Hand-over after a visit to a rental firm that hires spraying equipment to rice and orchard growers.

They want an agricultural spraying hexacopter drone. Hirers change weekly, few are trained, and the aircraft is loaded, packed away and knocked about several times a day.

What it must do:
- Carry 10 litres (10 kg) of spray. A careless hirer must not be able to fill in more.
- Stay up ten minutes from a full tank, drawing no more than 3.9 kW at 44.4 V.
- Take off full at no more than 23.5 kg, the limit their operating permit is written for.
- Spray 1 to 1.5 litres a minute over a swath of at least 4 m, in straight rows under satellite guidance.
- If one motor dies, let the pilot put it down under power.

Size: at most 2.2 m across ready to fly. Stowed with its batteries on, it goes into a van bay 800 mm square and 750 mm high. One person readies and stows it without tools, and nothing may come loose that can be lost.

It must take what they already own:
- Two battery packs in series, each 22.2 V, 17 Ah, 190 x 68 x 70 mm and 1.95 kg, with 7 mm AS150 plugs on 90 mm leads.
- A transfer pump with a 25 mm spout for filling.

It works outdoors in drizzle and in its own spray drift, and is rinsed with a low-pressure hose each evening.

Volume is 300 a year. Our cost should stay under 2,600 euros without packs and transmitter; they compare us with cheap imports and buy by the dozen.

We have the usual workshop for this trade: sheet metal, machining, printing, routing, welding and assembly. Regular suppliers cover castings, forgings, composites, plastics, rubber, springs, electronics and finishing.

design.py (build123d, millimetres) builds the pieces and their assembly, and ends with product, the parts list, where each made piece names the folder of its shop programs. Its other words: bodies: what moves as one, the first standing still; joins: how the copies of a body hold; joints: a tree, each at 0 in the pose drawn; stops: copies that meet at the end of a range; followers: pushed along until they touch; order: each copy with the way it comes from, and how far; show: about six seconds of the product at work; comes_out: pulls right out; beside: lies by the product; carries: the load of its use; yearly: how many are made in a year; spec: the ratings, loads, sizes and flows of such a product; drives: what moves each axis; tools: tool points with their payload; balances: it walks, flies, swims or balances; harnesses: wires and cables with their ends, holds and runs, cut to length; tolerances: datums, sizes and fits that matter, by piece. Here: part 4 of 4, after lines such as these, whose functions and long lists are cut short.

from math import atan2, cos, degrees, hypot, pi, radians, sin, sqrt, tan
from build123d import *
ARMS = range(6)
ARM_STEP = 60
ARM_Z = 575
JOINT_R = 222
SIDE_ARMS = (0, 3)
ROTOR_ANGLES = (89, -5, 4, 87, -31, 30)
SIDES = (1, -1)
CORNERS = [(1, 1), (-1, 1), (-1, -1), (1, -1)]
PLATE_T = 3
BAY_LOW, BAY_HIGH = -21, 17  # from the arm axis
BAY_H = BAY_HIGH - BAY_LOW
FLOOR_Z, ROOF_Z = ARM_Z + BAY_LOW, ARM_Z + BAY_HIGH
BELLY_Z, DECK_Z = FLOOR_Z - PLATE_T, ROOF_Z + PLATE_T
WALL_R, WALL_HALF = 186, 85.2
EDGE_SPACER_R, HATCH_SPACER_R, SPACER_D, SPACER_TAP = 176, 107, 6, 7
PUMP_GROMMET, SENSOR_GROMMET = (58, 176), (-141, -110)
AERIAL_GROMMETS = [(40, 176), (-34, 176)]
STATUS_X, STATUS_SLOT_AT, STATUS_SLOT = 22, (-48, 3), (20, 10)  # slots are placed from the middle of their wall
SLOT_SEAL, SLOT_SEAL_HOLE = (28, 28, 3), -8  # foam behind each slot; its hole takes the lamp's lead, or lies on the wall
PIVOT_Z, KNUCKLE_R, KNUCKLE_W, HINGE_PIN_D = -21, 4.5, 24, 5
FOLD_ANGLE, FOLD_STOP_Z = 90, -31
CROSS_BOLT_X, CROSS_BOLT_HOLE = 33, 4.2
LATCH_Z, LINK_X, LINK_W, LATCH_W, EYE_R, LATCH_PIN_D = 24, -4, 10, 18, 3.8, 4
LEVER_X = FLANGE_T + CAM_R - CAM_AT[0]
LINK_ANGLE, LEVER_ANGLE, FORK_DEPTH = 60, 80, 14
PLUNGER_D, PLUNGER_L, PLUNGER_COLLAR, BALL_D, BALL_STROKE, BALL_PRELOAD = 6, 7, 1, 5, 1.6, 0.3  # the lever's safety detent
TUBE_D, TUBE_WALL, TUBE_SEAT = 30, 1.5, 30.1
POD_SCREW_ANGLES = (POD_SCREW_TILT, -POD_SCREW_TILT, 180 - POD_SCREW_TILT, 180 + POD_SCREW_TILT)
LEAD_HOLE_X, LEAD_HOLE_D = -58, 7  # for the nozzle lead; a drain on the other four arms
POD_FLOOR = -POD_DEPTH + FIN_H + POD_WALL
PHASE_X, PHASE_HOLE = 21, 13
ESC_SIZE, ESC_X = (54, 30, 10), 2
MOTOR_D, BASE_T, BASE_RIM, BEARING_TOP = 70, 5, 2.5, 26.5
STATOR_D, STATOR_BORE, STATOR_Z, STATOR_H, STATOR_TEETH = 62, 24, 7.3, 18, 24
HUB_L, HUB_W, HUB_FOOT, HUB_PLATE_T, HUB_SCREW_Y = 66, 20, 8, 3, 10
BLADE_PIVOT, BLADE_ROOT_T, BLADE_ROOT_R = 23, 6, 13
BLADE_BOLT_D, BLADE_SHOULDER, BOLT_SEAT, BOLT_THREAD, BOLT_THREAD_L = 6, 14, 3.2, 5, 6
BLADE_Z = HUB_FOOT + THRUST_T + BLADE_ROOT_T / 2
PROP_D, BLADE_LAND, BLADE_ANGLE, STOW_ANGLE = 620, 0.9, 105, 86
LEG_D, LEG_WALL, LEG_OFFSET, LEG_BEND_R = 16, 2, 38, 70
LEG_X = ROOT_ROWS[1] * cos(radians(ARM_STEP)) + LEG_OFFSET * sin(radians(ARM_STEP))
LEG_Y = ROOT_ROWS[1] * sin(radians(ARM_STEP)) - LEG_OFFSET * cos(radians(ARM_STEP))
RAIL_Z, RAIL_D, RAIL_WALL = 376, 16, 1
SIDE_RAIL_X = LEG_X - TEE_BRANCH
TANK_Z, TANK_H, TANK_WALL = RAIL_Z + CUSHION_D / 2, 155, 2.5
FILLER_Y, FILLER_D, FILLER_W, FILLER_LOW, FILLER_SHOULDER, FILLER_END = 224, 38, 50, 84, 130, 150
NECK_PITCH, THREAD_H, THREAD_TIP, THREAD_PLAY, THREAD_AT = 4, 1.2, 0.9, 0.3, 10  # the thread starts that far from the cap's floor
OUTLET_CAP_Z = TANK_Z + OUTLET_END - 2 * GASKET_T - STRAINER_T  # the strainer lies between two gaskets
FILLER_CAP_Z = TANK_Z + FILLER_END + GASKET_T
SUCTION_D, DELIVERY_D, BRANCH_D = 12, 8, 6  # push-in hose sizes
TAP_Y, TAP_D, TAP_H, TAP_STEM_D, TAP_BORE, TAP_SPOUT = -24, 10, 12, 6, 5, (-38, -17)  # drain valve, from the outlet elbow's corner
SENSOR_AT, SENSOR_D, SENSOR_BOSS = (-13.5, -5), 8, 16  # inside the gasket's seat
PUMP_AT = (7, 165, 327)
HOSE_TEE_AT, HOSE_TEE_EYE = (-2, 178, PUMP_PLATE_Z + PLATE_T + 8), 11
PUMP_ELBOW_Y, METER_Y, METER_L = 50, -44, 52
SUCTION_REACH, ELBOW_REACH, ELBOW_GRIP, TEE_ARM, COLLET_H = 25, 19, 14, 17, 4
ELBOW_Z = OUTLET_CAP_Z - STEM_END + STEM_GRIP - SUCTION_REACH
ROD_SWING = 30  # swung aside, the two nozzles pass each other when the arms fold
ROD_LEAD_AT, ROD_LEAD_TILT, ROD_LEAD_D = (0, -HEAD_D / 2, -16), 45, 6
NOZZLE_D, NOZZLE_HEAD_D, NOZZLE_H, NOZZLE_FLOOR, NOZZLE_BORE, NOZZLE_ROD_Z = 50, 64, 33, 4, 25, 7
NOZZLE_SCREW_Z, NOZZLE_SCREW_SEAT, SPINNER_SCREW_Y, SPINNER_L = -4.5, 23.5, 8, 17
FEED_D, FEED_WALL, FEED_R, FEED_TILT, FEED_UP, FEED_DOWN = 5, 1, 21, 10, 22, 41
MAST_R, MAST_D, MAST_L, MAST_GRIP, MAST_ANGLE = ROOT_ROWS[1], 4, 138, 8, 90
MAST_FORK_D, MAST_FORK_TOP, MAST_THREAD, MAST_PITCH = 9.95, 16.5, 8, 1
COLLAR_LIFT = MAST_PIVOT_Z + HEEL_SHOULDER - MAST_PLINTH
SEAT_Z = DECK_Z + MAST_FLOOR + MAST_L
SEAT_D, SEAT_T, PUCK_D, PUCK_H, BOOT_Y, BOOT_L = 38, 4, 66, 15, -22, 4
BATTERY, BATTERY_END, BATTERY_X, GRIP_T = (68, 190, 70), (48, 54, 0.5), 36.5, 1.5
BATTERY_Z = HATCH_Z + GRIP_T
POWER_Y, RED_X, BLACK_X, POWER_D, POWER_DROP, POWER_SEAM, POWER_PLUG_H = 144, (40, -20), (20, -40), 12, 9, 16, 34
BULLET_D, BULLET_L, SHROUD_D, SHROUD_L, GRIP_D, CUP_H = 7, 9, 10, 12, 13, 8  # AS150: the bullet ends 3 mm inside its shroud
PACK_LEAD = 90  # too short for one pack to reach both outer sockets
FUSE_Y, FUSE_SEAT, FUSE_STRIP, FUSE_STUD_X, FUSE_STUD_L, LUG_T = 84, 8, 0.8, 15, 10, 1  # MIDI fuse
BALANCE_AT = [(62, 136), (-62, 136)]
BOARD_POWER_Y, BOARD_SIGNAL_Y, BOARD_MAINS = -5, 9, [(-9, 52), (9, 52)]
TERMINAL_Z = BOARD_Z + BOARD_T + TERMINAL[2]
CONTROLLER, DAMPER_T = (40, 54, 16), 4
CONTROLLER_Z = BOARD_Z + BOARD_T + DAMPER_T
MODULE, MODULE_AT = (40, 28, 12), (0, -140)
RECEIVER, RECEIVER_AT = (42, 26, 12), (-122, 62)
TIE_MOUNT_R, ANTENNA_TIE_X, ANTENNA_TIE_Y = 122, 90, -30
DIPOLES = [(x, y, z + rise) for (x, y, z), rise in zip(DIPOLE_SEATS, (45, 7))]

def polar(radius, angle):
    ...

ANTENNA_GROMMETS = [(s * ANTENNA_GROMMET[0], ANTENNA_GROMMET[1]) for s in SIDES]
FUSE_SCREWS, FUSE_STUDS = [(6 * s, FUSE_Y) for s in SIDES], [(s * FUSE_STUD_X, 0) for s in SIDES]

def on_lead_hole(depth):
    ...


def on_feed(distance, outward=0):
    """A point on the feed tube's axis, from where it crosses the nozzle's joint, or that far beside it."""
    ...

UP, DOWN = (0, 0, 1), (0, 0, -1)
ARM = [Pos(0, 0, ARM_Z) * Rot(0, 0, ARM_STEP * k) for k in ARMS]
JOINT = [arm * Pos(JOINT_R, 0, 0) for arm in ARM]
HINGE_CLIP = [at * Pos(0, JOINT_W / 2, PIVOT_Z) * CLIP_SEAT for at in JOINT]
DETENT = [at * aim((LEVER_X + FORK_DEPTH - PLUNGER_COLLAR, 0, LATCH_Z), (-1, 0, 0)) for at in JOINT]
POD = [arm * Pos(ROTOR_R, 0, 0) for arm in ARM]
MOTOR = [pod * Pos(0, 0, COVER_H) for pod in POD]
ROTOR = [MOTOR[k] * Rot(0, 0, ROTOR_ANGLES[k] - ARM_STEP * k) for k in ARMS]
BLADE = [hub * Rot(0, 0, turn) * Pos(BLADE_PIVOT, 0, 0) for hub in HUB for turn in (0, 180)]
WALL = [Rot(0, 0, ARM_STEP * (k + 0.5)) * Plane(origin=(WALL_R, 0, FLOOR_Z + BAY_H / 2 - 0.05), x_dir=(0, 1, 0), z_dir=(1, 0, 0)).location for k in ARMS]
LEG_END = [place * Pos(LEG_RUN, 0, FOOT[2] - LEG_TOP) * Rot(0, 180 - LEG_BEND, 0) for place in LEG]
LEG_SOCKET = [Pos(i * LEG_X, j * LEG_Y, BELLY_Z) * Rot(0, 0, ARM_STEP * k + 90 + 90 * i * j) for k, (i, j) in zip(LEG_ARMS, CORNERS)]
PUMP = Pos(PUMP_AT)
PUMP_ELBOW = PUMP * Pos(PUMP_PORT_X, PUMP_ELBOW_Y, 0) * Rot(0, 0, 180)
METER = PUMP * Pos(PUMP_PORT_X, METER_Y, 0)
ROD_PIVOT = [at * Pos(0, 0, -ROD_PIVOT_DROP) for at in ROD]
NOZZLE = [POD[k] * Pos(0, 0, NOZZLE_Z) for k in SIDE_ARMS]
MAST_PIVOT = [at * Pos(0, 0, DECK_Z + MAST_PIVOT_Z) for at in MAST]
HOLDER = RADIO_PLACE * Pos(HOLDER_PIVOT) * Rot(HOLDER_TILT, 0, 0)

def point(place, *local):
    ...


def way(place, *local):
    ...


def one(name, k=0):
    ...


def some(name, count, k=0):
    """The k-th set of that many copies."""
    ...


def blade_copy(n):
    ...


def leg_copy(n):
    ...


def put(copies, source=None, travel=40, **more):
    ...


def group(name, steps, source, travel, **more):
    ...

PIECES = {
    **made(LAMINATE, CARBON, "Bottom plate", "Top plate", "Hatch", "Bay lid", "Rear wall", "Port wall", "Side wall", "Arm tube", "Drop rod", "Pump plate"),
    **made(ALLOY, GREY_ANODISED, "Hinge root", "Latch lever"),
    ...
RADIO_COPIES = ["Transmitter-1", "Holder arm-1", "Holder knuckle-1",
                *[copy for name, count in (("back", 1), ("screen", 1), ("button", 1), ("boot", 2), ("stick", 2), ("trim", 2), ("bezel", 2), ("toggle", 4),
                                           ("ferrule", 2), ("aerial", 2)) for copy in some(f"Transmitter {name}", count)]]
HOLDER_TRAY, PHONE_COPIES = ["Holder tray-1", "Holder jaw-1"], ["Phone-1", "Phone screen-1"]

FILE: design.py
def arm_bodies(k):
    own = ["Hinge sleeve", "Cross bolt", "Cross nut", "Arm tube", "Motor mount", "Pod cover", "Speed controller", "Lamp lens", "Lamp board", "Motor base", "Motor stator"]
    sets = [("Pinch screw", 2), ("Setting screw", 2), ("Pod screw", 8), ("Motor screw", 4), ("Bearing outer ring", 2)]
    arm = [one(name, k) for name in own] + [copy for name, count in sets for copy in some(name, count, k)]
    own = ["Motor rotor", "Motor bell", "Motor shaft", "Preload spring", "Shaft shim", "Shaft clip", "Propeller hub", "Hub plate"]
    sets = [("Bearing inner ring", 2), ("Hub screw", 2), ("Pivot bolt", 2), ("Friction washer", 4), ("Wave washer", 2)]
    rotor = [one(name, k) for name in own] + [copy for name, count in sets for copy in some(name, count, k)]
    bodies = {f"arm {k + 1}": arm, f"rotor {k + 1}": rotor, f"link {k + 1}": [one("Latch link", k)],
              f"lever {k + 1}": [one("Latch lever", k), one("Latch pin", 2 * k + 1), one("Latch clip", 2 * k + 1), one("Detent plunger", k)],
              f"ball {k + 1}": [one("Detent ball", k)], **{f"blade {n + 1}": [blade_copy(n), one("Blade bush", n)] for n in (2 * k, 2 * k + 1)}}
    if k in SIDE_ARMS:
        n = SIDE_ARMS.index(k)
        arm += [one(name, n) for name in ("Lead bush", "Rod bracket", "Rod bolt", "Rod friction washer", "Rod washer", "Rod nut")] + some("Rod screw", 2, n)
        bodies[f"rod {n + 1}"] = [*[one(name, n) for name in ("Rod head", "Rod bush", "Drop rod", "Nozzle cap", "Nozzle body", "Feed tube", "Feed screw", "Nozzle motor")],
                                  *some("Nozzle screw", 2, n), *some("Nozzle motor screw", 2, n)]
        bodies[f"disc {n + 1}"] = [one(name, n) for name in ("Nozzle spindle", "Spray disc", "Disc nut")]
    return bodies


def mast_bodies(n):
    return {f"mast {n + 1}": [one(name, n) for name in ("Mast heel", "Mast pin", "Mast rod", "Antenna seat", "GNSS antenna")],
            f"collar {n + 1}": [one("Mast collar", n)]}


def hinge(name, on, moves, at, axis, **more):
    return {"name": name, "type": "hinge", "on": on, "moves": moves, "at": list(at), "axis": list(axis), **more}


def stowed(k):
    """Before an arm folds, its hub is turned across it and both blades are laid back."""
    return {f"rotor {k + 1}": (ARM_STEP * k + 270 - ROTOR_ANGLES[k]) % 360 - 180, **{f"blade fold {2 * k + n + 1}": STOW_ANGLE * s for n, s in enumerate(SIDES)}}


def arm_joints(k):
    at, n = JOINT[k], k + 1
    return [
        hinge(f"latch link {n}", "frame", f"link {n}", point(at, LINK_X, 0, LATCH_Z), way(at, 0, -1, 0), range=[0, LINK_ANGLE],
              after={f"latch lever {n}": LEVER_ANGLE}, holds_by=[one("Link wave washer", k), one("Latch link", k)]),
        hinge(f"latch lever {n}", f"link {n}", f"lever {n}", point(at, LEVER_X, 0, LATCH_Z), way(at, 0, -1, 0), range=[0, LEVER_ANGLE],
              holds_by=[one("Detent ball", k), one("Latch link", k)]),
        {"name": f"detent {n}", "type": "slide", "on": f"lever {n}", "moves": f"ball {n}", "at": point(DETENT[k], 0, 0, 0), "axis": way(DETENT[k], *DOWN),
         "range": [-BALL_PRELOAD, BALL_STROKE - BALL_PRELOAD]},
        hinge(f"arm fold {n}", "frame", f"arm {n}", point(at, 0, 0, PIVOT_Z), way(at, 0, 1, 0), range=[0, FOLD_ANGLE],
              after={**stowed(k), f"latch lever {n}": LEVER_ANGLE, f"latch link {n}": LINK_ANGLE}, holds_by=[one("Latch lever", k), one("Hinge sleeve", k)]),
        hinge(f"rotor {n}", f"arm {n}", f"rotor {n}", point(MOTOR[k], 0, 0, BEARING_TOP / 2), UP),
        *[hinge(f"blade fold {b + 1}", f"rotor {n}", f"blade {b + 1}", point(BLADE[b], 0, 0, BLADE_Z), UP, range=[-BLADE_ANGLE, BLADE_ANGLE],
                holds_by=[one("Friction washer", 2 * b), one("Blade bush", b)]) for b in (2 * k, 2 * k + 1)],
    ]


COLLAR_TURN = 360 * COLLAR_LIFT / MAST_PITCH


def mast_joints(k):
    at, n = point(MAST_PIVOT[k], 0, 0, 0), k + 1
    return [hinge(f"mast fold {n}", "frame", f"mast {n}", at, (-1, 0, 0), range=[0, MAST_ANGLE], after={f"mast collar {n}": COLLAR_TURN},
                  holds_by=[one("Mast collar", k), one("Mast base", k)]),
            {"name": f"mast collar {n}", "type": "screw", "on": f"mast {n}", "moves": f"collar {n}", "at": at, "axis": list(UP), "pitch": MAST_PITCH,
             "range": [0, COLLAR_TURN], "comes_out": True}]


def arm_joins(k):
    pairs = [("Hinge sleeve", "Arm tube", "clamp"), ("Speed controller", "Motor mount", "glue"), ("Lamp lens", "Motor mount", "glue"),
             ("Lamp board", "Lamp lens", "glue"), ("Motor stator", "Motor base", "glue"), ("Motor rotor", "Motor bell", "glue"),
             ("Arm tube", "Motor mount", "glue"), ("Motor shaft", "Motor bell", "press"), ("Detent plunger", "Latch lever", "press"),
             ("Root baffle", "Hinge root", "glue")]
    return [*[[one(a, k), one(b, k), how] for a, b, how in pairs],
            *[[copy, one("Motor base", k), "press"] for copy in some("Bearing outer ring", 2, k)],
            *[[blade_copy(n), one("Blade bush", n), "overmould"] for n in (2 * k, 2 * k + 1)]]


COLLETS = {"Suction collet-1": "Outlet elbow-1", "Suction collet-2": "Outlet elbow-1", "Suction collet-3": "Flow meter-1", "Delivery collet-1": "Pump elbow-1",
           "Delivery collet-2": "Hose tee-1", "Branch collet-1": "Hose tee-1", "Branch collet-2": "Hose tee-1"}
# Glue is epoxy on tubes and masts, heat-cured 180 C epoxy in the motors, silicone in the pods, and adhesive tape under foam, pads, antennas and cased units.
JOINS = [
    *[join for k in ARMS for join in arm_joins(k)],
    *[[one(a, n), one(b, n), how] for n in (0, 1) for a, b, how in (
        ("Drop rod", "Nozzle cap", "glue"), ("Rod head", "Drop rod", "glue"), ("Mast rod", "Mast heel", "glue"), ("Antenna seat", "Mast rod", "glue"),
        ("GNSS antenna", "Antenna seat", "glue"), ("Mast pin", "Mast heel", "press"), ("Dipole", "Aerial grommet", "press"),
        ("Rod bush", "Rod head", "press"))],
    *[[one(f"{colour} plug", n), one(f"{colour} socket", n), "press"] for colour in ("Red", "Black") for n in (0, 1)],  # sprung contacts, pulled by hand
    *[[one("Lead bush", n), one("Arm tube", k), "snap"] for n, k in enumerate(SIDE_ARMS)],
    *[[one(name, n), leg_copy(n), how] for n in range(4) for name, how in (("Foot cap", "press"), ("Leg liner", "glue"))],
    *[[copy, "Distribution board-1", "solder"] for copy in some("Power terminal", 2)],
    ["Bay seal-1", "Top plate-1", "glue"], ["Slot seal-1", "Port wall-1", "glue"], ["Slot seal-2", "Rear wall-1", "glue"],
    *[[one("Rail plug", n), one("Cross rail", j < 0), "press"] for n, (i, j) in enumerate(CORNERS)],
    *[[copy, one("Side rail", i < 0), "press"] for n, (i, j) in enumerate(CORNERS) for copy in (one("Rail plug", n + 4), one("Rail cushion", n))],
    *[[copy, "Bottom plate-1", "glue"] for copy in ("Power module-1", "Receiver-1", *some("Tie mount", 8), *some("Tank pad", 2))],
    *[[copy, "Hatch-1", "glue"] for copy in some("Grip pad", 2)],
    *[[one("Strap", n), copy, "tie"] for n in range(4) for copy in (one("Battery", n // 2), "Hatch-1")],  # closed by hook and loop
    *[[copy, "Top plate-1", "rests"] for copy in some("Balance plug", 2)],  # they hang on their leads
    ["Damping pad-1", "Distribution board-1", "glue"], ["Flight controller-1", "Damping pad-1", "glue"], ["Status lamp-1", "Rear wall-1", "glue"],
    ["Vent valve-1", "Filler cap-1", "snap"], ["Cap tether-1", "Filler cap-1", "snap"],
    ["Outlet cap-1", "Outlet elbow-1", "press"],  # the collet's teeth grip the stem, and an O-ring seals it
    ["Phone-1", "Holder tray-1", "rests"],  # the holder's sprung jaw grips it
    *[[collet, fitting, "press"] for collet, fitting in COLLETS.items()],  # each fitting is sold with its collets captive
]


def arm_steps(k):
    """The motor, the pod and the tube are built aside; the arm is then pinned to its root."""
    n, at = k + 1, ARM[k]
    out, back, left, right = (way(at, *v) for v in ((1, 0, 0), (-1, 0, 0), (0, 1, 0), (0, -1, 0)))
    lower, upper = zip(some("Bearing outer ring", 2, k), some("Bearing inner ring", 2, k))
    bell = [put(one("Motor bell", k)), put(one("Motor shaft", k), UP), put(one("Motor rotor", k), DOWN)]
    motor = [put(one("Motor base", k)), put(list(lower), DOWN), put(list(upper), UP), put([one("Motor stator", k), one("Preload spring", k)], UP),
             *group(f"bell {n}", bell, UP, 40), put(one("Shaft shim", k), DOWN), put(one("Shaft clip", k), way(ROTOR[k], -1, 0, 0), 50)]
    lamp = [put(one("Lamp lens", k)), put(one("Lamp board", k), back)]
    arm = [put(one("Motor mount", k)), put(one("Speed controller", k), UP), *group(f"lamp {n}", lamp, UP, 40), put(one("Arm tube", k), back, 60),
           *[put(some("Pod screw", 2, 4 * k + i), way(at, 0, *polar(1, a)), 20) for i, a in enumerate(POD_SCREW_ANGLES)],
           *group(f"sleeve {n}", [put(one("Hinge sleeve", k)), put(some("Setting screw", 2, k), out, 60)], back, 60),
           put([one("Cross bolt", k), *some("Pinch screw", 2, k)], right, 50), put(one("Cross nut", k), left)]
    return [*group(f"arm {n}", arm, out, 40), put(one("Hinge pin", k), right, 50), put(one("Hinge clip", k), way(HINGE_CLIP[k], -1, 0, 0), 20),
            *(nozzle_steps(SIDE_ARMS.index(k)) if k in SIDE_ARMS else []), *group(f"motor {n}", [*motor, put(one("Pod cover", k), DOWN)], UP, 40),
            *[put(some("Motor screw", 2, 2 * k + i), path=[[0, 0, -45], way(at, 0, s * 50, 0)]) for i, s in enumerate(SIDES)]]


def latch_steps(k):
    def pinned(n):
        return [put(one("Latch pin", n), way(ARM[k], 0, -1, 0), 25), put(one("Latch clip", n), UP, 30)]

    inboard = way(ARM[k], -1, 0, 0)
    latch = [put(one("Latch lever", k)), put([one("Detent plunger", k), one("Detent ball", k)], inboard), put(one("Latch link", k), inboard), *pinned(2 * k + 1)]
    return [*group(f"latch {k + 1}", latch, UP, 40), put(one("Link wave washer", k), UP), *pinned(2 * k)]


def propeller_steps(k):
    washers = some("Friction washer", 4, k)
    blades = [step for n in (2 * k, 2 * k + 1) for step in group(f"blade {n + 1}", [put(one("Blade bush", n)), put(blade_copy(n), UP)], UP, 40)]
    propeller = [put(one("Propeller hub", k)), put(washers[::2], UP), *blades, put(washers[1::2], UP), put(some("Wave washer", 2, k), UP),
                 put(one("Hub plate", k), UP), put(some("Pivot bolt", 2, k), UP)]
    return [*group(f"propeller {k + 1}", propeller, UP, 40), put(some("Hub screw", 2, k), UP)]


def nozzle_steps(n):
    at, out = NOZZLE[n], way(NOZZLE[n], 1, 0, 0)
    nozzle = [put(one("Nozzle body", n)), put([one("Nozzle motor", n), one("Nozzle spindle", n)], UP, 60), put(some("Nozzle motor screw", 2, n), DOWN),
              put(one("Nozzle cap", n), UP), *[put(one("Nozzle screw", 2 * n + i), way(at, 0, s, 0)) for i, s in enumerate(SIDES)],
              put(one("Feed tube", n), way(at, *(Vector(on_feed(1)) - on_feed(0))), 70), put(one("Feed screw", n), way(at, *(Vector(on_feed(0, 1)) - on_feed(0)))),
              put(one("Spray disc", n), DOWN), put(one("Disc nut", n), DOWN), put(one("Drop rod", n), UP), put(one("Rod head", n), UP),
              put(one("Rod bush", n), way(ROD_PIVOT[n], *(on_lead_hole(0) - on_lead_hole(1))))]
    return [put([one("Lead bush", n), one("Rod bracket", n)], DOWN), put(some("Rod screw", 2, n), DOWN), put(one("Rod bolt", n), way(at, -1, 0, 0)),
            put(one("Rod friction washer", n), out), *group(f"nozzle {n + 1}", nozzle, out, 40), put(one("Rod washer", n), out), put(one("Rod nut", n), out)]


def mast_steps(n):
    """Each mast is pinned and bonded on the bench, and then screwed to the deck."""
    mast = [put(one("Mast base", n)), put(one("Mast heel", n), UP), put(one("Mast pin", n), (1, 0, 0)), put(one("Mast collar", n), UP),
            put(one("Mast rod", n), UP)]
    return [*group(f"mast {n + 1}", mast, UP, 40), put(some("Mast screw", 2, n), UP), put(one("Antenna seat", n), UP), put(one("GNSS antenna", n), UP)]


def cradle_steps():
    """Rails, tees, pump and legs are built aside; the tank is laid in, and the legs go up into their sockets."""
    def end(n):
        ends = [(m, i) for m, (i, j) in enumerate(CORNERS) if (j < 0) == n]
        clamps = [] if n else [put(one("Pump clamp", i), (1, 0, 0), 130) for i in (0, 1)]
        return [put(one("Cross rail", n)), *clamps, *[put(one(name, m), (i, 0, 0)) for name in ("Rail plug", "Cradle tee") for m, i in ends]]

    def side(n):
        ends = [(m, j) for m, (i, j) in enumerate(CORNERS) if (i < 0) == n]
        return [put(one("Side rail", n)), *[put([one("Rail cushion", m), one("Rail plug", m + 4)], (0, j, 0), 100) for m, j in ends]]

    pump = [put(["Pump motor-1", "Pump rotor-1", "Pump head-1", "Pump switch-1"]), put("Flow meter-1", (0, -1, 0)), put("Pump elbow-1", (0, 1, 0)),
            put("Suction collet-3", DOWN), put("Delivery collet-1", UP)]
    plate = [put("Pump plate-1"), put(["Hose tee-1", "Aerial grommet-1"], UP), put("Tee screw-1", UP), put("Tee nut-1", DOWN), put("Delivery collet-2", UP),
             *[put(one("Branch collet", n), (s, 0, 0)) for n, s in enumerate(SIDES)], put(some("Pump buffer", 4), DOWN), put(some("Pump screw", 4), UP)]
    outlet = [put("Outlet cap-1"), put("Outlet gasket-1", UP), put("Strainer-1", UP), put("Outlet gasket-2", UP), put("Level sensor-1", DOWN),
              *group("elbow", [put(["Outlet elbow-1", "Drain tap-1"]), put("Suction collet-1", UP), put("Suction collet-2", (0, 1, 0))], DOWN, 40)]
    tank = [put("Tank-1"), *group("outlet", outlet, DOWN, 24, lead=NECK_PITCH, at=[0, 0, OUTLET_CAP_Z])]
    cradle = [*end(0), *group("right rail", side(0), (0, -1, 0), 40), *group("left rail", side(1), (0, -1, 0), 40), *group("front rail", end(1), (0, -1, 0), 40),
              *[step for n in range(4) for step in (put(leg_copy(n), DOWN, 200), put(one("Leg liner", n), UP, 200), put(one("Foot cap", n), way(LEG_END[n], *UP)))],
              *[put(one("Cradle screw", n), (i, 0, 0)) for n, (i, j) in enumerate(CORNERS)],
              *[put(one("Cradle screw", n + 4), (0, j, 0)) for n, (i, j) in enumerate(CORNERS)],
              *group("pump plate", plate, DOWN, 60), put(some("Clamp screw", 2), UP), put(some("Clamp nut", 2), DOWN),
              *group("pump", pump, DOWN, 60), put(some("Pump nut", 4), DOWN, 60), put("Dipole-1", DOWN, 60), *group("tank", tank, UP, 380)]
    return [put(some("Tank pad", 2), DOWN), *group("cradle", cradle, DOWN, 60), *[put(one("Leg screw", n), way(at, 0, 1, 0)) for n, at in enumerate(LEG_SOCKET)],
            *group("filler", [put("Filler cap-1"), put("Vent valve-1", UP), put("Filler gasket-1", DOWN), put("Cap tether-1", in_place="threaded")], UP, 22, lead=NECK_PITCH, at=[0, FILLER_Y, FILLER_CAP_Z])]


ORDER = [
    put("Bottom plate-1"), put([*some("Grommet", 3), "Aerial grommet-2"], UP), put(some("Hinge root", 6) + some("Spacer", 10), UP), put(some("Leg socket", 4), DOWN),
    put(some("Belly screw", 18) + some("Socket screw", 16), DOWN), *[put(one("Root baffle", k), way(ARM[k], 0, 1, 0)) for k in ARMS],
    put(some("Board screw", 4), DOWN), put([*some("Board post", 4), *some("Tie mount", 8), "Power module-1", "Receiver-1", "Fuse holder-1"], UP, 60),
    put(some("Holder screw", 2), DOWN), put("Main fuse-1", UP), put(some("Fuse nut", 2), UP),
    *group("board", [put("Distribution board-1"), put(some("Power terminal", 2), UP)], UP, 60),
    put(some("Board nut", 4), UP), put("Dipole-2", DOWN), put("Damping pad-1", UP), put("Flight controller-1", UP),
    *[step for k in ARMS for step in arm_steps(k)],
    put(["Port wall-1", "Rear wall-1", *some("Side wall", 4)], UP, 60), put(some("Slot seal", 2), UP), put("Status lamp-1", (0, 1, 0)),
    *group("deck", [put("Top plate-1"), put(some("Red socket", 2) + some("Black socket", 2) + ["Grommet-4", "Grommet-5"], UP), put(some("Socket nut", 4), DOWN)], UP, 60),
    put(some("Deck screw", 38), UP), put(some("Terminal nut", 2), UP), *[step for k in ARMS for step in latch_steps(k)],
    *mast_steps(0), *mast_steps(1),
    *cradle_steps(),
    put("Bay seal-1", UP), put("Bay lid-1", UP),
    *group("hatch", [put("Hatch-1"), put(some("Grip pad", 2), UP), put(some("Strap", 4), in_place="threaded")], UP, 40), put(some("Hatch screw", 4), UP),
    *[step for k in ARMS for step in propeller_steps(k)],
    *[put([one("Battery", n), *some("Pack end plate", 2, n)], (0, -1, 0), 220) for n in (0, 1)], put(some("Balance plug", 2), UP),
    put(some("Black plug", 2), UP), put(some("Red plug", 2), UP),
    put(RADIO_COPIES + HOLDER_TRAY, (0, -1, 0), 400), put(PHONE_COPIES, way(HOLDER, 1, 0, 0), 150),
]

# Wiring
# 44.4 V: two 6S packs in series, through the four deck plugs (the only isolator) and AWG6 to two studs on the distribution board.
#   Hover draws 88 A with the tank full and 42 A with it empty; the wires list the first.
#   Red and black plugs are of opposite gender, and all contacts are shrouded. The middle sockets feed the board; a 150 A fuse links the outer ones.
#   The packs have no cut-off of their own: the power module reports their voltage, and the flight controller warns at 43.2 V and lands at 42 V.
#   Six speed controllers, 14.3 A each in hover and 35 A at peak: 40 A fuses F3 to F8, J1 to J6 (XT60) and AWG14; their commands come from J7 to J12.
#   Each speed controller feeds its motor (three AWG14, 19 A), its lamp (12 V, 20 mA) and, on the side arms, a nozzle motor (0.5 A, fused).
#   Pump, 1.4 A: J16 behind F1. Power module, 0.3 A: J17 behind F2.
# 5 V, 1.14 of 3 A: from the power module, on doubled pins, to the flight controller, which feeds both antennas, receiver, status lamp, flow meter and level sensor.
#   Its nine commands reach the board at J15. The motors are disarmed by radio.
BOARD = "Distribution board-1"
COMMANDS = ("PWM5", "PWM4", "NOZZLE2", "PWM3", "GND", "PWM2", "PUMP", "NOZZLE1", "PWM1", "PWM6")  # the pins of J15
WORLD = Pos(0, 0, 0)
SOCKET_Z = CONTROLLER_Z + 12
OVER_PLUGS = FLOOR_Z + 26
MAIN_AMPS, ARM_AMPS, PHASE_AMPS = 88, 14.3, 19


def end(copy, by, at, out, place=WORLD, row=None, **more):
    return {"on": copy, "by": by, "at": point(place, *at), "out": way(place, *out), **({"row": way(place, *row)} if row else {}), **more}


def board_end(number, **more):
    return {"board": BOARD, "ref": f"J{number}", **more}


def controller_end(side, y, pins, **more):
    return end("Flight controller-1", f"JST GH {pins}", (side * CONTROLLER[0] / 2, y, SOCKET_Z), (side, 0, 0), row=(0, 1, 0), keyed="labels", **more)


def tie(copy, at, along, place=WORLD):
    return {"tie": copy, "at": point(place, *at), "along": way(place, *along)}


def tape(at, along, copy="Bottom plate-1"):
    return {"by": "tape", "on": copy, "at": list(at), "along": list(along)}


def lead(name, after, kind, d, start, finish, route=(), holds=None, **more):
    """A harness of one ready-made cable or hose."""
    # A hose ends at its fitting's mouth, and is cut longer by what goes in
    return {"name": name, "after": after, "ends": {"a": start, "b": finish}, "holds": holds or {}, "runs": [["a", *route, "b"]],
            "cables": [{"kind": kind, "d": d, "from": "a", "to": "b", **more}]}


def arm_harnesses(k):
    n, arm, pod, esc = k + 1, ARM[k], POD[k], one("Speed controller", k)
    tail, nose, top = ESC_X - ESC_SIZE[0] / 2, ESC_X + ESC_SIZE[0] / 2, POD_FLOOR + ESC_SIZE[2]
    wires = [[f"VARM{n}", "power.2", "esc.1", "AWG14 red silicone", ARM_AMPS], ["GND", "power.1", "esc.2", "AWG14 black silicone", ARM_AMPS],
             [f"PWM{n}", "signal.1", "esc.3", "AWG26 white silicone", 0.01], ["GND", "signal.2", "esc.4", "AWG26 black silicone", 0.01]]
    if k in SIDE_ARMS:
        wires.append([f"NOZZLE{SIDE_ARMS.index(k) + 1}", "signal.3", "esc.5", "AWG26 yellow silicone", 0.01])
    pins = {str(i + 1): point(pod, tail, y, top - z) for i, (y, z) in enumerate([(2, 4), (-2, 4), (1.5, 1.3), (-1.5, 1.3), (0, 1.3)][:len(wires)])}
    slack = [point(arm, *p) for p in ((146, 9, -5), (165, 0, -3), (184, -10, -3), (208, 0, -2), (JOINT_R, 0, -5), (JOINT_R + CROSS_BOLT_X, 0, -7.5), (420, 0, -6), (595, 0, 2))]
    return [
        {"name": f"Arm {n}", "after": one("Hinge clip", k),
         "ends": {"power": board_end(n, fitted_in_place=True), "signal": board_end(n + 6, fitted_in_place=True),
                  "esc": end(esc, "lead", (tail, 0, top - 3), (-1, 0, 0), pod, pins=pins)},
         "holds": {"tie": tie(one("Tie mount", k), (TIE_MOUNT_R, 0, BAY_LOW + 9.6), (1, 0, 0), arm)},
         "runs": [["power", 42, "tie"], ["signal", 65, "tie"], {"via": ["tie", 540, *slack, "esc"], "cover": "braid"}], "wires": wires},
        {"name": f"Motor {n}", "after": one("Hinge clip", k),
         "ends": {"esc": end(esc, "solder", (tail + 8, 0, top + 1.9), (0.6, -0.7, 0.387), pod, (0.759, 0.651, 0), pitch=3.8),
                  "motor": end(one("Motor stator", k), "lead", (PHASE_X, 0, STATOR_Z), DOWN, MOTOR[k], (0, 1, 0), pitch=3.8)},
         "runs": [["esc", 85, point(pod, 0, -22, 3), point(pod, 15, -9, 1), "motor"]],
         "wires": [[f"{phase}{n}", f"esc.{i + 1}", f"motor.{i + 1}", f"AWG14 {colour} silicone", PHASE_AMPS] for i, (phase, colour) in enumerate(zip("UVW", ("blue", "yellow", "orange")))]},
        {"name": f"Lamp {n}", "after": f"@lamp {n}",
         "ends": {"esc": end(esc, "lead", (nose, 0, -8), (1, 0, 0), pod, (0, 1, 0), pitch=3.6), "lamp": {"board": one("Lamp board", k), "ref": "J1", "out": way(pod, -1, 0, 0)}},
         "runs": [["esc", 13, "lamp"]], "wires": [["+12V", "esc.1", "lamp.1", "AWG28 red silicone", 0.02], ["GND", "esc.2", "lamp.2", "AWG28 black silicone", 0.02]]},
    ]


def side_harnesses(n):
    """Nozzle lead, nozzle hose, antenna lead and battery leads of the right (0) or left (1) side."""
    k, s = SIDE_ARMS[n], SIDES[n]
    pod, pivot, nozzle, tube_copy, rod_copy = POD[k], ROD_PIVOT[n], NOZZLE[n], one("Arm tube", k), one("Drop rod", n)
    motor = {"name": f"Nozzle {n + 1}", "after": one("Rod nut", n),
             "ends": {"esc": end(one("Speed controller", k), "solder", (ESC_X - ESC_SIZE[0] / 2, 9, -7), (-1, 0, 0), pod, (0, 1, 0), pitch=1.5),
                      "motor": end(one("Nozzle motor", n), "lead", (0, 0, NOZZLE_FLOOR - NOZZLE_H + SPINNER_L), UP, nozzle, (0, 1, 0), pitch=1.3)},
             "holds": {"seal": {"by": "glue", "on": one("Lead bush", n), "at": point(pod, LEAD_HOLE_X, 0, -16), "along": list(DOWN)}},
             "runs": [{"via": ["esc", 43, point(pod, -45, 5, -3), "seal", 325, point(pod, -54, 0, -29), point(pod, -36, -5, -35),
                               *[point(pivot, *p) for p in ((-14, -15, 9), (-2, -18, -6), ROD_LEAD_AT, (0, 0, -30), (0, 0, -100))], "motor"], "cover": "braid"}],
             "wires": [[net, f"esc.{i + 1}", f"motor.{i + 1}", f"AWG26 {colour} silicone", amps]
                       for i, (net, colour, amps) in enumerate((("VNOZZLE", "red", 0.5), ("GND", "black", 0.5), (f"NOZZLE{n + 1}", "yellow", 0.01)))]}
    beside_tube, beside_leg = polar((TUBE_D + BRANCH_D) / 2 + 0.2, -25), (LEG_D + BRANCH_D) / 2 + 0.2
    hose = lead(f"Nozzle hose {n + 1}", "Leg screw-4", "clear PU hose 6x4", BRANCH_D,
                end(one("Branch collet", n), "fitting", (s * (TEE_ARM + COLLET_H), 0, 0), (s, 0, 0), Pos(HOSE_TEE_AT)),
                end(one("Feed tube", n), "fitting", on_feed(FEED_UP), Vector(on_feed(1)) - on_feed(0), nozzle),
                [190, [s * 110, 175, 380], "leg", 290, [s * 150, 115, 515], [s * 215, 45, 530], "root", 111, "middle", 111, "pod", 160, [s * 605, 22, 545],
                 "top", 86, "rod", 66],
                {"leg": tie(leg_copy(n), (s * (LEG_X + beside_leg), LEG_Y, 455), UP),
                 **{name: tie(tube_copy, (s * x, beside_tube[0], ARM_Z + beside_tube[1]), (s, 0, 0)) for name, x in (("root", 310), ("middle", 420), ("pod", 530))},
                 **{name: tie(rod_copy, (-beside_leg, 0, z), DOWN, nozzle) for name, z in (("top", 170), ("rod", 85))}})
    x, y = ANTENNA_GROMMETS[n]
    antenna = lead(f"Antenna {n + 1}", one("GNSS antenna", n), "GNSS cable", 3,
                   end(one("GNSS antenna", n), "lead", (s * MAST_R, BOOT_Y, SEAT_Z + SEAT_T - BOOT_L), DOWN), controller_end(s, -1, 8, fitted_in_place=True),
                   [51, "high", 41, "low", 218, [x + s * 13, y / 2, DECK_Z + 24], [x, y, DECK_Z + 6], [x, y, ROOF_Z - 3], [s * 150, ANTENNA_TIE_Y, FLOOR_Z + 6],
                    "floor", 80, [s * 55, -16, OVER_PLUGS]],
                   {**{name: tie(one("Mast rod", n), (s * MAST_R, -MAST_D / 2 - 1.7, DECK_Z + z), DOWN) for name, z in (("high", 115), ("low", 75))},
                    "floor": tie(one("Tie mount", 6 + n), (s * ANTENNA_TIE_X, ANTENNA_TIE_Y, FLOOR_Z + 7.7), (-s, 0, 0))}, amps=0.15)
    battery, rear, high = one("Battery", n), BATTERY[1] / 2, BATTERY_Z + BATTERY[2]
    mains = [{"name": f"Battery {n + 1} {colour} lead", "after": one(plug, n),
              "ends": {"cell": end(battery, "lead", (s * BATTERY_X + shift, rear - 2, high - 2), (0, *polar(1, 30))),
                       "plug": end(one(plug, n), "solder", (plug_x, POWER_Y, DECK_Z + POWER_PLUG_H), UP)},
              "runs": [["cell", PACK_LEAD, "plug"]], "wires": [[net, "cell.1", "plug.1", f"AWG6 {colour} silicone", MAIN_AMPS]]}
             for colour, plug, plug_x, shift, net in (("red", "Red plug", RED_X[n], 12, ("MID", "VBAT")[n]), ("black", "Black plug", BLACK_X[n], -10, ("GND", "MID")[n]))]
    x, y = BALANCE_AT[n]
    balance = lead(f"Battery {n + 1} balance lead", one("Balance plug", n), "balance cable", 3,
                   end(battery, "lead", (s * (BATTERY_X + 26), rear, high - 12), (0, 1, 0)), end(one("Balance plug", n), "lead", (x, y - 7, DECK_Z + 3), (0, -1, 0)),
                   [85, [x, rear + 20, high - 32], [x, y - 26, DECK_Z + 18]], amps=0.01)
    (x, y), (u, v), before = AERIAL_GROMMETS[n], polar(1, (45, 65)[n]), (115, 35)[n]
    down = ([297, [x - 10 * u, y - 10 * v, FLOOR_Z + 12], [x, y, FLOOR_Z + 3], [x, y, BELLY_Z - 10]], [60, [x - 10 * u, y - 10 * v, FLOOR_Z + 20]])[n]
    aerial = lead(f"Radio aerial {n + 1}", ("@cradle", "Flight controller-1")[n], "coax", 1.13,
                  end("Receiver-1", "U.FL", (RECEIVER_AT[0] + 15, RECEIVER_AT[1] + 8 * n, FLOOR_Z + RECEIVER[2]), UP, exit=[1, 0, 0], keyed="either fits"),
                  end(one("Dipole", n), "lead", DIPOLES[n], UP), [(82, 98)[n], "tape", *down],
                  {"tape": tape((x - before * u, y - before * v, FLOOR_Z + 0.8), (u, v, 0))}, amps=0.01)
    return [motor, hose, antenna, *mains, balance, aerial]


def body_harnesses():
    def socket(copy, x, bearing):
        return end(copy, "solder", (*polar(CUP_H / 2, bearing), -POWER_DROP - CUP_H / 2), (*polar(1, bearing), 0), Pos(x, POWER_Y, DECK_Z))

    def main(name, net, colour, start, finish, *route, after="Socket nut-4"):
        return {"name": name, "after": after, "ends": {"a": start, "b": finish}, "runs": [["a", *route, "b"]],
                "wires": [[net, "a.1", "b.1", f"AWG6 {colour} silicone", MAIN_AMPS]]}

    module_z, (gx, gy), (sx, sy) = FLOOR_Z + MODULE[2] / 2, PUMP_GROMMET, SENSOR_GROMMET
    under_rail = RAIL_Z - RAIL_D / 2 - 2
    return [
        *[main(name, net, colour, socket(copy, x, 270 - 30 * s),
               end(one("Power terminal", n), "ring M5", (*BOARD_MAINS[n], TERMINAL_Z), (0, *polar(1, 15)), row=UP, after="@deck"),
               85, [12 * s, HATCH_SPACER_R, OVER_PLUGS])
          for n, (s, name, net, colour, copy, x) in enumerate(((-1, "Main plus", "VBAT", "red", "Red socket-2", RED_X[1]),
                                                               (1, "Main minus", "GND", "black", "Black socket-1", BLACK_X[0])))],
        *[main(f"Series link {n + 1}", "MID", "black", socket(copy, x, 270 + 60 * s),
               end("Main fuse-1", "ring M5", (FUSE_STUDS[n][0], FUSE_Y, FLOOR_Z + FUSE_SEAT + FUSE_STRIP), (0.94 * s, 0.34, 0), row=UP),
               86, [62 * s, 112, OVER_PLUGS], after="Main fuse-1")
          for n, (s, copy, x) in enumerate(((1, "Red socket-1", RED_X[0]), (-1, "Black socket-2", BLACK_X[1])))],
        {"name": "Commands", "after": "Flight controller-1",
         "ends": {"board": board_end(15), "fc": end("Flight controller-1", "JST GH 10", (0, -CONTROLLER[1] / 2, SOCKET_Z), (0, -1, 0), row=(1, 0, 0))},
         "runs": [["fc", 24, "board"]],
         "wires": [[net, f"fc.{i + 1}", f"board.{i + 1}", f"AWG28 {'black' if net == 'GND' else 'white'} silicone", 0.01] for i, net in enumerate(COMMANDS)]},
        {"name": "Module supply", "after": "Flight controller-1",
         "ends": {"board": board_end(17), "module": end("Power module-1", "lead", (MODULE[0] / 2, MODULE_AT[1], module_z), (1, 0, 0), row=(0, 1, 0), pitch=2)},
         "runs": [["board", 145, [32, -45, OVER_PLUGS], [24, -80, FLOOR_Z + 14], [36, -125, module_z], "module"]],
         "wires": [["VMODULE", "board.1", "module.1", "AWG24 red silicone", 0.3], ["GND", "board.2", "module.2", "AWG24 black silicone", 0.3]]},
        {"name": "Controller supply", "after": "Flight controller-1",
         "ends": {"fc": controller_end(-1, -20, 6), "module": end("Power module-1", "lead", (-MODULE[0] / 2, MODULE_AT[1], module_z), (-1, 0, 0), row=(0, 1, 0), pitch=2)},
         "runs": [["fc", 145, [-32, -45, OVER_PLUGS], [-24, -80, FLOOR_Z + 14], [-36, -125, module_z], "module"]],
         "wires": [[net, f"module.{i + 1}", f"fc.{pin}", f"AWG26 {colour} silicone", amps] for i, (pin, net, colour, amps) in enumerate((
             (1, "+5V", "red", 0.57), (2, "+5V", "red", 0.57), (4, "VSENSE", "yellow", 0.001), (5, "GND", "black", 0.57), (6, "GND", "black", 0.57)))]},
        lead("Receiver", "Flight controller-1", "signal cable", 2.5, controller_end(-1, 12, 5),
             end("Receiver-1", "lead", (RECEIVER_AT[0] + RECEIVER[0] / 2, RECEIVER_AT[1] - 7, FLOOR_Z + 8), (1, 0, 0)), [100, [-55, 25, OVER_PLUGS]], amps=0.1),
        lead("Status lamp", "Status lamp-1", "signal cable", 2.5, controller_end(1, 10.5, 6, fitted_in_place=True),
             end("Status lamp-1", "lead", (STATUS_X + 11.5, WALL_R + PLATE_T + 3, FLOOR_Z + BAY_H / 2 + 3), (1, 0, 0)),
             [170, [55, 25, OVER_PLUGS + 4], [58, 100, OVER_PLUGS], "tape", 78,
              *[point(WALL[1] * Pos(STATUS_SLOT_AT), SLOT_SEAL_HOLE, 0, z) for z in (-2 * SLOT_SEAL[2], 0)]],
             {"tape": tape((53, 140, FLOOR_Z + 1.5), (0, 1, 0))}, amps=0.1),
        {"name": "Pump and flow meter", "after": "@cradle",
         "ends": {"board": board_end(16, fitted_in_place=True), "fc": controller_end(1, 20, 3, fitted_in_place=True),
                  "pump": end("Pump motor-1", "M8 4", (75, 0, 0), (1, 0, 0), PUMP, (0, 1, 0), exit=list(DOWN)),
                  "meter": end("Flow meter-1", "M8 3", (11, 0, -24), (1, 0, 0), METER, (0, 1, 0))},
         "holds": {"inner": tape((42, 104, FLOOR_Z + 2.2), (0.4, 0.917, 0)),
                   "leg": tie(leg_copy(0), (LEG_X, LEG_Y + LEG_D / 2 + 2.2, 475), DOWN), "knee": tie(leg_copy(0), (LEG_X, LEG_Y + LEG_D / 2 + 2.2, 348), DOWN)},
         "runs": [["board", 100, [38, 45, OVER_PLUGS], [32, 75, FLOOR_Z + 18], "inner"], ["fc", 100, [30, 45, OVER_PLUGS], [28, 75, FLOOR_Z + 18], "inner"],
                  {"via": ["inner", 215, [gx + 2, gy - 16, FLOOR_Z + 16], [gx, gy, FLOOR_Z], [gx + 8, gy, BELLY_Z - 16], [115, 172, 515], "leg", 140, "knee"], "cover": "braid"},
                  {"via": ["knee", 115, [112, 160, 290], "pump"], "cover": "braid"},
                  {"via": ["knee", 195, [105, 150, 280], [55, 122, 295], "meter"], "cover": "braid"}],
         "wires": [["VPUMP", "board.1", "pump.1", "AWG24 red silicone", 1.4], ["GND", "board.2", "pump.2", "AWG24 black silicone", 1.4],
                   ["PUMP", "board.3", "pump.3", "AWG26 white silicone", 0.01], ["+5V", "fc.1", "meter.1", "AWG26 red silicone", 0.02],
                   ["FLOW", "fc.2", "meter.2", "AWG26 yellow silicone", 0.01], ["GND", "fc.3", "meter.3", "AWG26 black silicone", 0.02]]},
        lead("Level sensor", "@cradle", "signal cable", 3.5, controller_end(-1, -11, 4, fitted_in_place=True),
             end("Level sensor-1", "M5 3", (0, 4.8, -SENSOR_BOSS - 10), (0, 1, 0), Pos(*SENSOR_AT, OUTLET_CAP_Z)),
             [320, [-60, -35, OVER_PLUGS], [sx + 14, sy + 12, FLOOR_Z + 20], [sx, sy, FLOOR_Z], [sx, sy, BELLY_Z - 6], "leg", 120, [-128, -160, 380], "rail", 38, "middle", 56, "last", 150,
              [85, -112, 363], "front", 71, "rear", 235, [80, 85, 335], [15, 75, 270]],
             {"leg": tie(leg_copy(2), (-LEG_X - LEG_D / 2 - 2, -LEG_Y, 415), DOWN),
              **{name: tie("Cross rail-2", (x, -LEG_Y, under_rail), (1, 0, 0)) for name, x in (("rail", -64), ("middle", -26), ("last", 30))},
              **{name: tie("Side rail-1", (SIDE_RAIL_X, y, under_rail), (0, 1, 0)) for name, y in (("front", -35), ("rear", 35))}}, amps=0.02),
        lead("Suction hose", "@tank", "clear PVC hose 12x8", SUCTION_D, end("Outlet elbow-1", "fitting", (0, SUCTION_REACH - COLLET_H, ELBOW_Z), (0, 1, 0)),
             end("Flow meter-1", "fitting", (0, 0, COLLET_H - METER_L), DOWN, METER), [156]),
        lead("Delivery hose", "@tank", "clear PU hose 8x5", DELIVERY_D, end("Delivery collet-1", "fitting", (0, 0, ELBOW_REACH + COLLET_H), UP, PUMP_ELBOW),
             end("Delivery collet-2", "fitting", (0, 0, TEE_ARM + COLLET_H), UP, Pos(HOSE_TEE_AT)), [235, [-18, 202, 450]]),
    ]


HARNESSES = [*[harness for k in ARMS for harness in arm_harnesses(k)], *side_harnesses(0), *side_harnesses(1), *body_harnesses()]


def every(joint, value, copies=ARMS):
    return {f"{joint} {k + 1}": value for k in copies}


def stops(joint, angles, a, b, copies=ARMS):
    return [{"joint": f"{joint} {k + 1}", "at": at, "between": [one(a, k), one(b, k)]} for k in copies for at in angles]


STOWED = {joint: angle for k in ARMS for joint, angle in stowed(k).items()}
SPIN = {f"rotor {k + 1}": 1 - 2 * (k % 2) for k in ARMS}
SPRAY = {"pump": 1, "nozzle disc 1": 2, "nozzle disc 2": 2}

product = {
    "name": "Agricultural spraying hexacopter drone",
    "yearly": 300,
    "pieces": PIECES,
    "bodies": {"frame": ["Bottom plate-1"], **{name: copies for k in ARMS for name, copies in arm_bodies(k).items()},
               **mast_bodies(0), **mast_bodies(1), "phone holder": [*HOLDER_TRAY, *PHONE_COPIES],
               "pump rotor": ["Pump rotor-1"], "drain tap": ["Drain tap-1"],
               "filler cap": ["Filler cap-1", "Vent valve-1", "Filler gasket-1", "Cap tether-1"]},
    "joins": JOINS,

    "joints": [*[joint for k in ARMS for joint in arm_joints(k)], *mast_joints(0), *mast_joints(1),
               hinge("holder tilt", "frame", "phone holder", point(HOLDER, 0, 0, 0), way(HOLDER, 1, 0, 0), range=[-10, 40],
                     holds_by=["Holder knuckle-1", "Holder tray-1"]),
               *[hinge(f"rod swing {n + 1}", f"arm {k + 1}", f"rod {n + 1}", point(ROD_PIVOT[n], 0, 0, 0), way(ROD_PIVOT[n], 1, 0, 0), range=[0, ROD_SWING],
                       holds_by=[one("Rod friction washer", n), one("Rod head", n)]) for n, k in enumerate(SIDE_ARMS)],
               *[hinge(f"nozzle disc {n + 1}", f"rod {n + 1}", f"disc {n + 1}", point(NOZZLE[n], 0, 0, NOZZLE_FLOOR - NOZZLE_H), UP) for n in (0, 1)],
               hinge("pump", "frame", "pump rotor", PUMP_AT, (1, 0, 0)),
               hinge("drain valve", "frame", "drain tap", (0, TAP_Y, ELBOW_Z), DOWN, range=[0, 90], holds_by=["Outlet elbow-1", "Drain tap-1"]),
               {"name": "filler cap", "type": "screw", "on": "frame", "moves": "filler cap", "at": [0, FILLER_Y, FILLER_CAP_Z], "axis": list(UP),
                "pitch": NECK_PITCH, "range": [0, 2200], "comes_out": True}],
    # Once set, the open arm stops on its setting screws, a few tenths before the faces meet
    "stops": [*stops("arm fold", (0, FOLD_ANGLE), "Hinge sleeve", "Hinge root"), *stops("latch link", [LINK_ANGLE], "Latch link", "Hinge root"),
              *stops("latch link", [0], "Latch link", "Hinge sleeve"), *stops("latch lever", [0], "Latch lever", "Hinge sleeve"),
              *stops("latch lever", [LEVER_ANGLE], "Latch lever", "Latch link"),
              *stops("rod swing", (0, ROD_SWING), "Rod head", "Rod bracket", range(2)),
              *stops("mast fold", (0, MAST_ANGLE), "Mast heel", "Mast base", range(2)), *stops("mast collar", [0], "Mast collar", "Mast base", range(2))],
    "followers": [{"joint": f"detent {k + 1}", "between": [one("Detent ball", k), one("Latch link", k)], "toward": -1} for k in ARMS],
    # Loaded hover takes 1.2 N m a rotor; the rated 1.5 N m is 14 kPa in the air gap of the ventilated stator.
    "drives": [*[{"joint": f"rotor {k + 1}", "by": [one("Motor stator", k), one("Motor rotor", k)], "rated": 1.5, "peak": 3, "speed": 36000} for k in ARMS],
               *[{"joint": f"nozzle disc {n + 1}", "by": [one("Nozzle motor", n), one("Nozzle spindle", n)], "rated": 0.015, "peak": 0.04, "speed": 60000} for n in (0, 1)],
               {"joint": "pump", "by": ["Pump motor-1", "Pump rotor-1"], "rated": 0.15, "peak": 0.3, "speed": 18000}],
    "tools": [{"on": "Tank-1", "at": [0, 0, TANK_Z + TANK_H / 3], "payload_kg": 10}],
    "carries": [{"on": ["Tank-1"], "newtons": 100}],
    "balances": True,
    "beside": RADIO_COPIES + HOLDER_TRAY + PHONE_COPIES,
    "tolerances": {name: {"features": [{"at": [s * BLADE_PIVOT, 0, z], "d": BLADE_BOLT_D, "size": "H8", "position": 0.05} for s in SIDES]}
                   for name, z in (("Propeller hub", HUB_FOOT - BOLT_SEAT / 2), ("Hub plate", HUB_PLATE_T / 2))},
    "harnesses": HARNESSES,
    "order": ORDER,
    "show": [{"move": {**every("latch lever", LEVER_ANGLE), **every("rod swing", ROD_SWING, range(2)), **every("mast collar", COLLAR_TURN, range(2)), **STOWED},
              "seconds": 0.5},
             {"move": every("latch link", LINK_ANGLE), "seconds": 0.2},
             {"move": {**every("arm fold", FOLD_ANGLE), **every("mast fold", MAST_ANGLE, range(2))}, "seconds": 0.7},
             {"move": {**every("arm fold", 0), **every("mast fold", 0, range(2))}, "seconds": 0.7},
             {"move": every("latch link", 0), "seconds": 0.2},
             {"move": {**every("latch lever", 0), **every("rod swing", 0, range(2)), **every("mast collar", 0, range(2)), **every("blade fold", 0, range(len(BLADE)))},
              "seconds": 0.5},
             {"light": True, "seconds": 0.3},
             {"move": {name: 360 * hand for name, hand in SPIN.items()}, "seconds": 1},
             {"move": {name: 2160 * hand for name, hand in {**SPIN, **SPRAY}.items()}, "seconds": 3, "steady": True}],
    "spec": {"grams": 15800, "volts": 44.4, "watts": 3900, "run_hours": 0.167, "use": "outdoor, wet", "rpm": 4000,
             "flows": [{"of": "water", "bar": 0.03, "in": [0, FILLER_Y, TANK_Z + FILLER_SHOULDER], "out": [0, SUCTION_REACH, ELBOW_Z], "bore": 4}],
             "loads": [{"on": "Motor mount-1", "newtons": 75, "way": list(UP), "at": point(MOTOR[0], 0, 0, 0)}]},
}
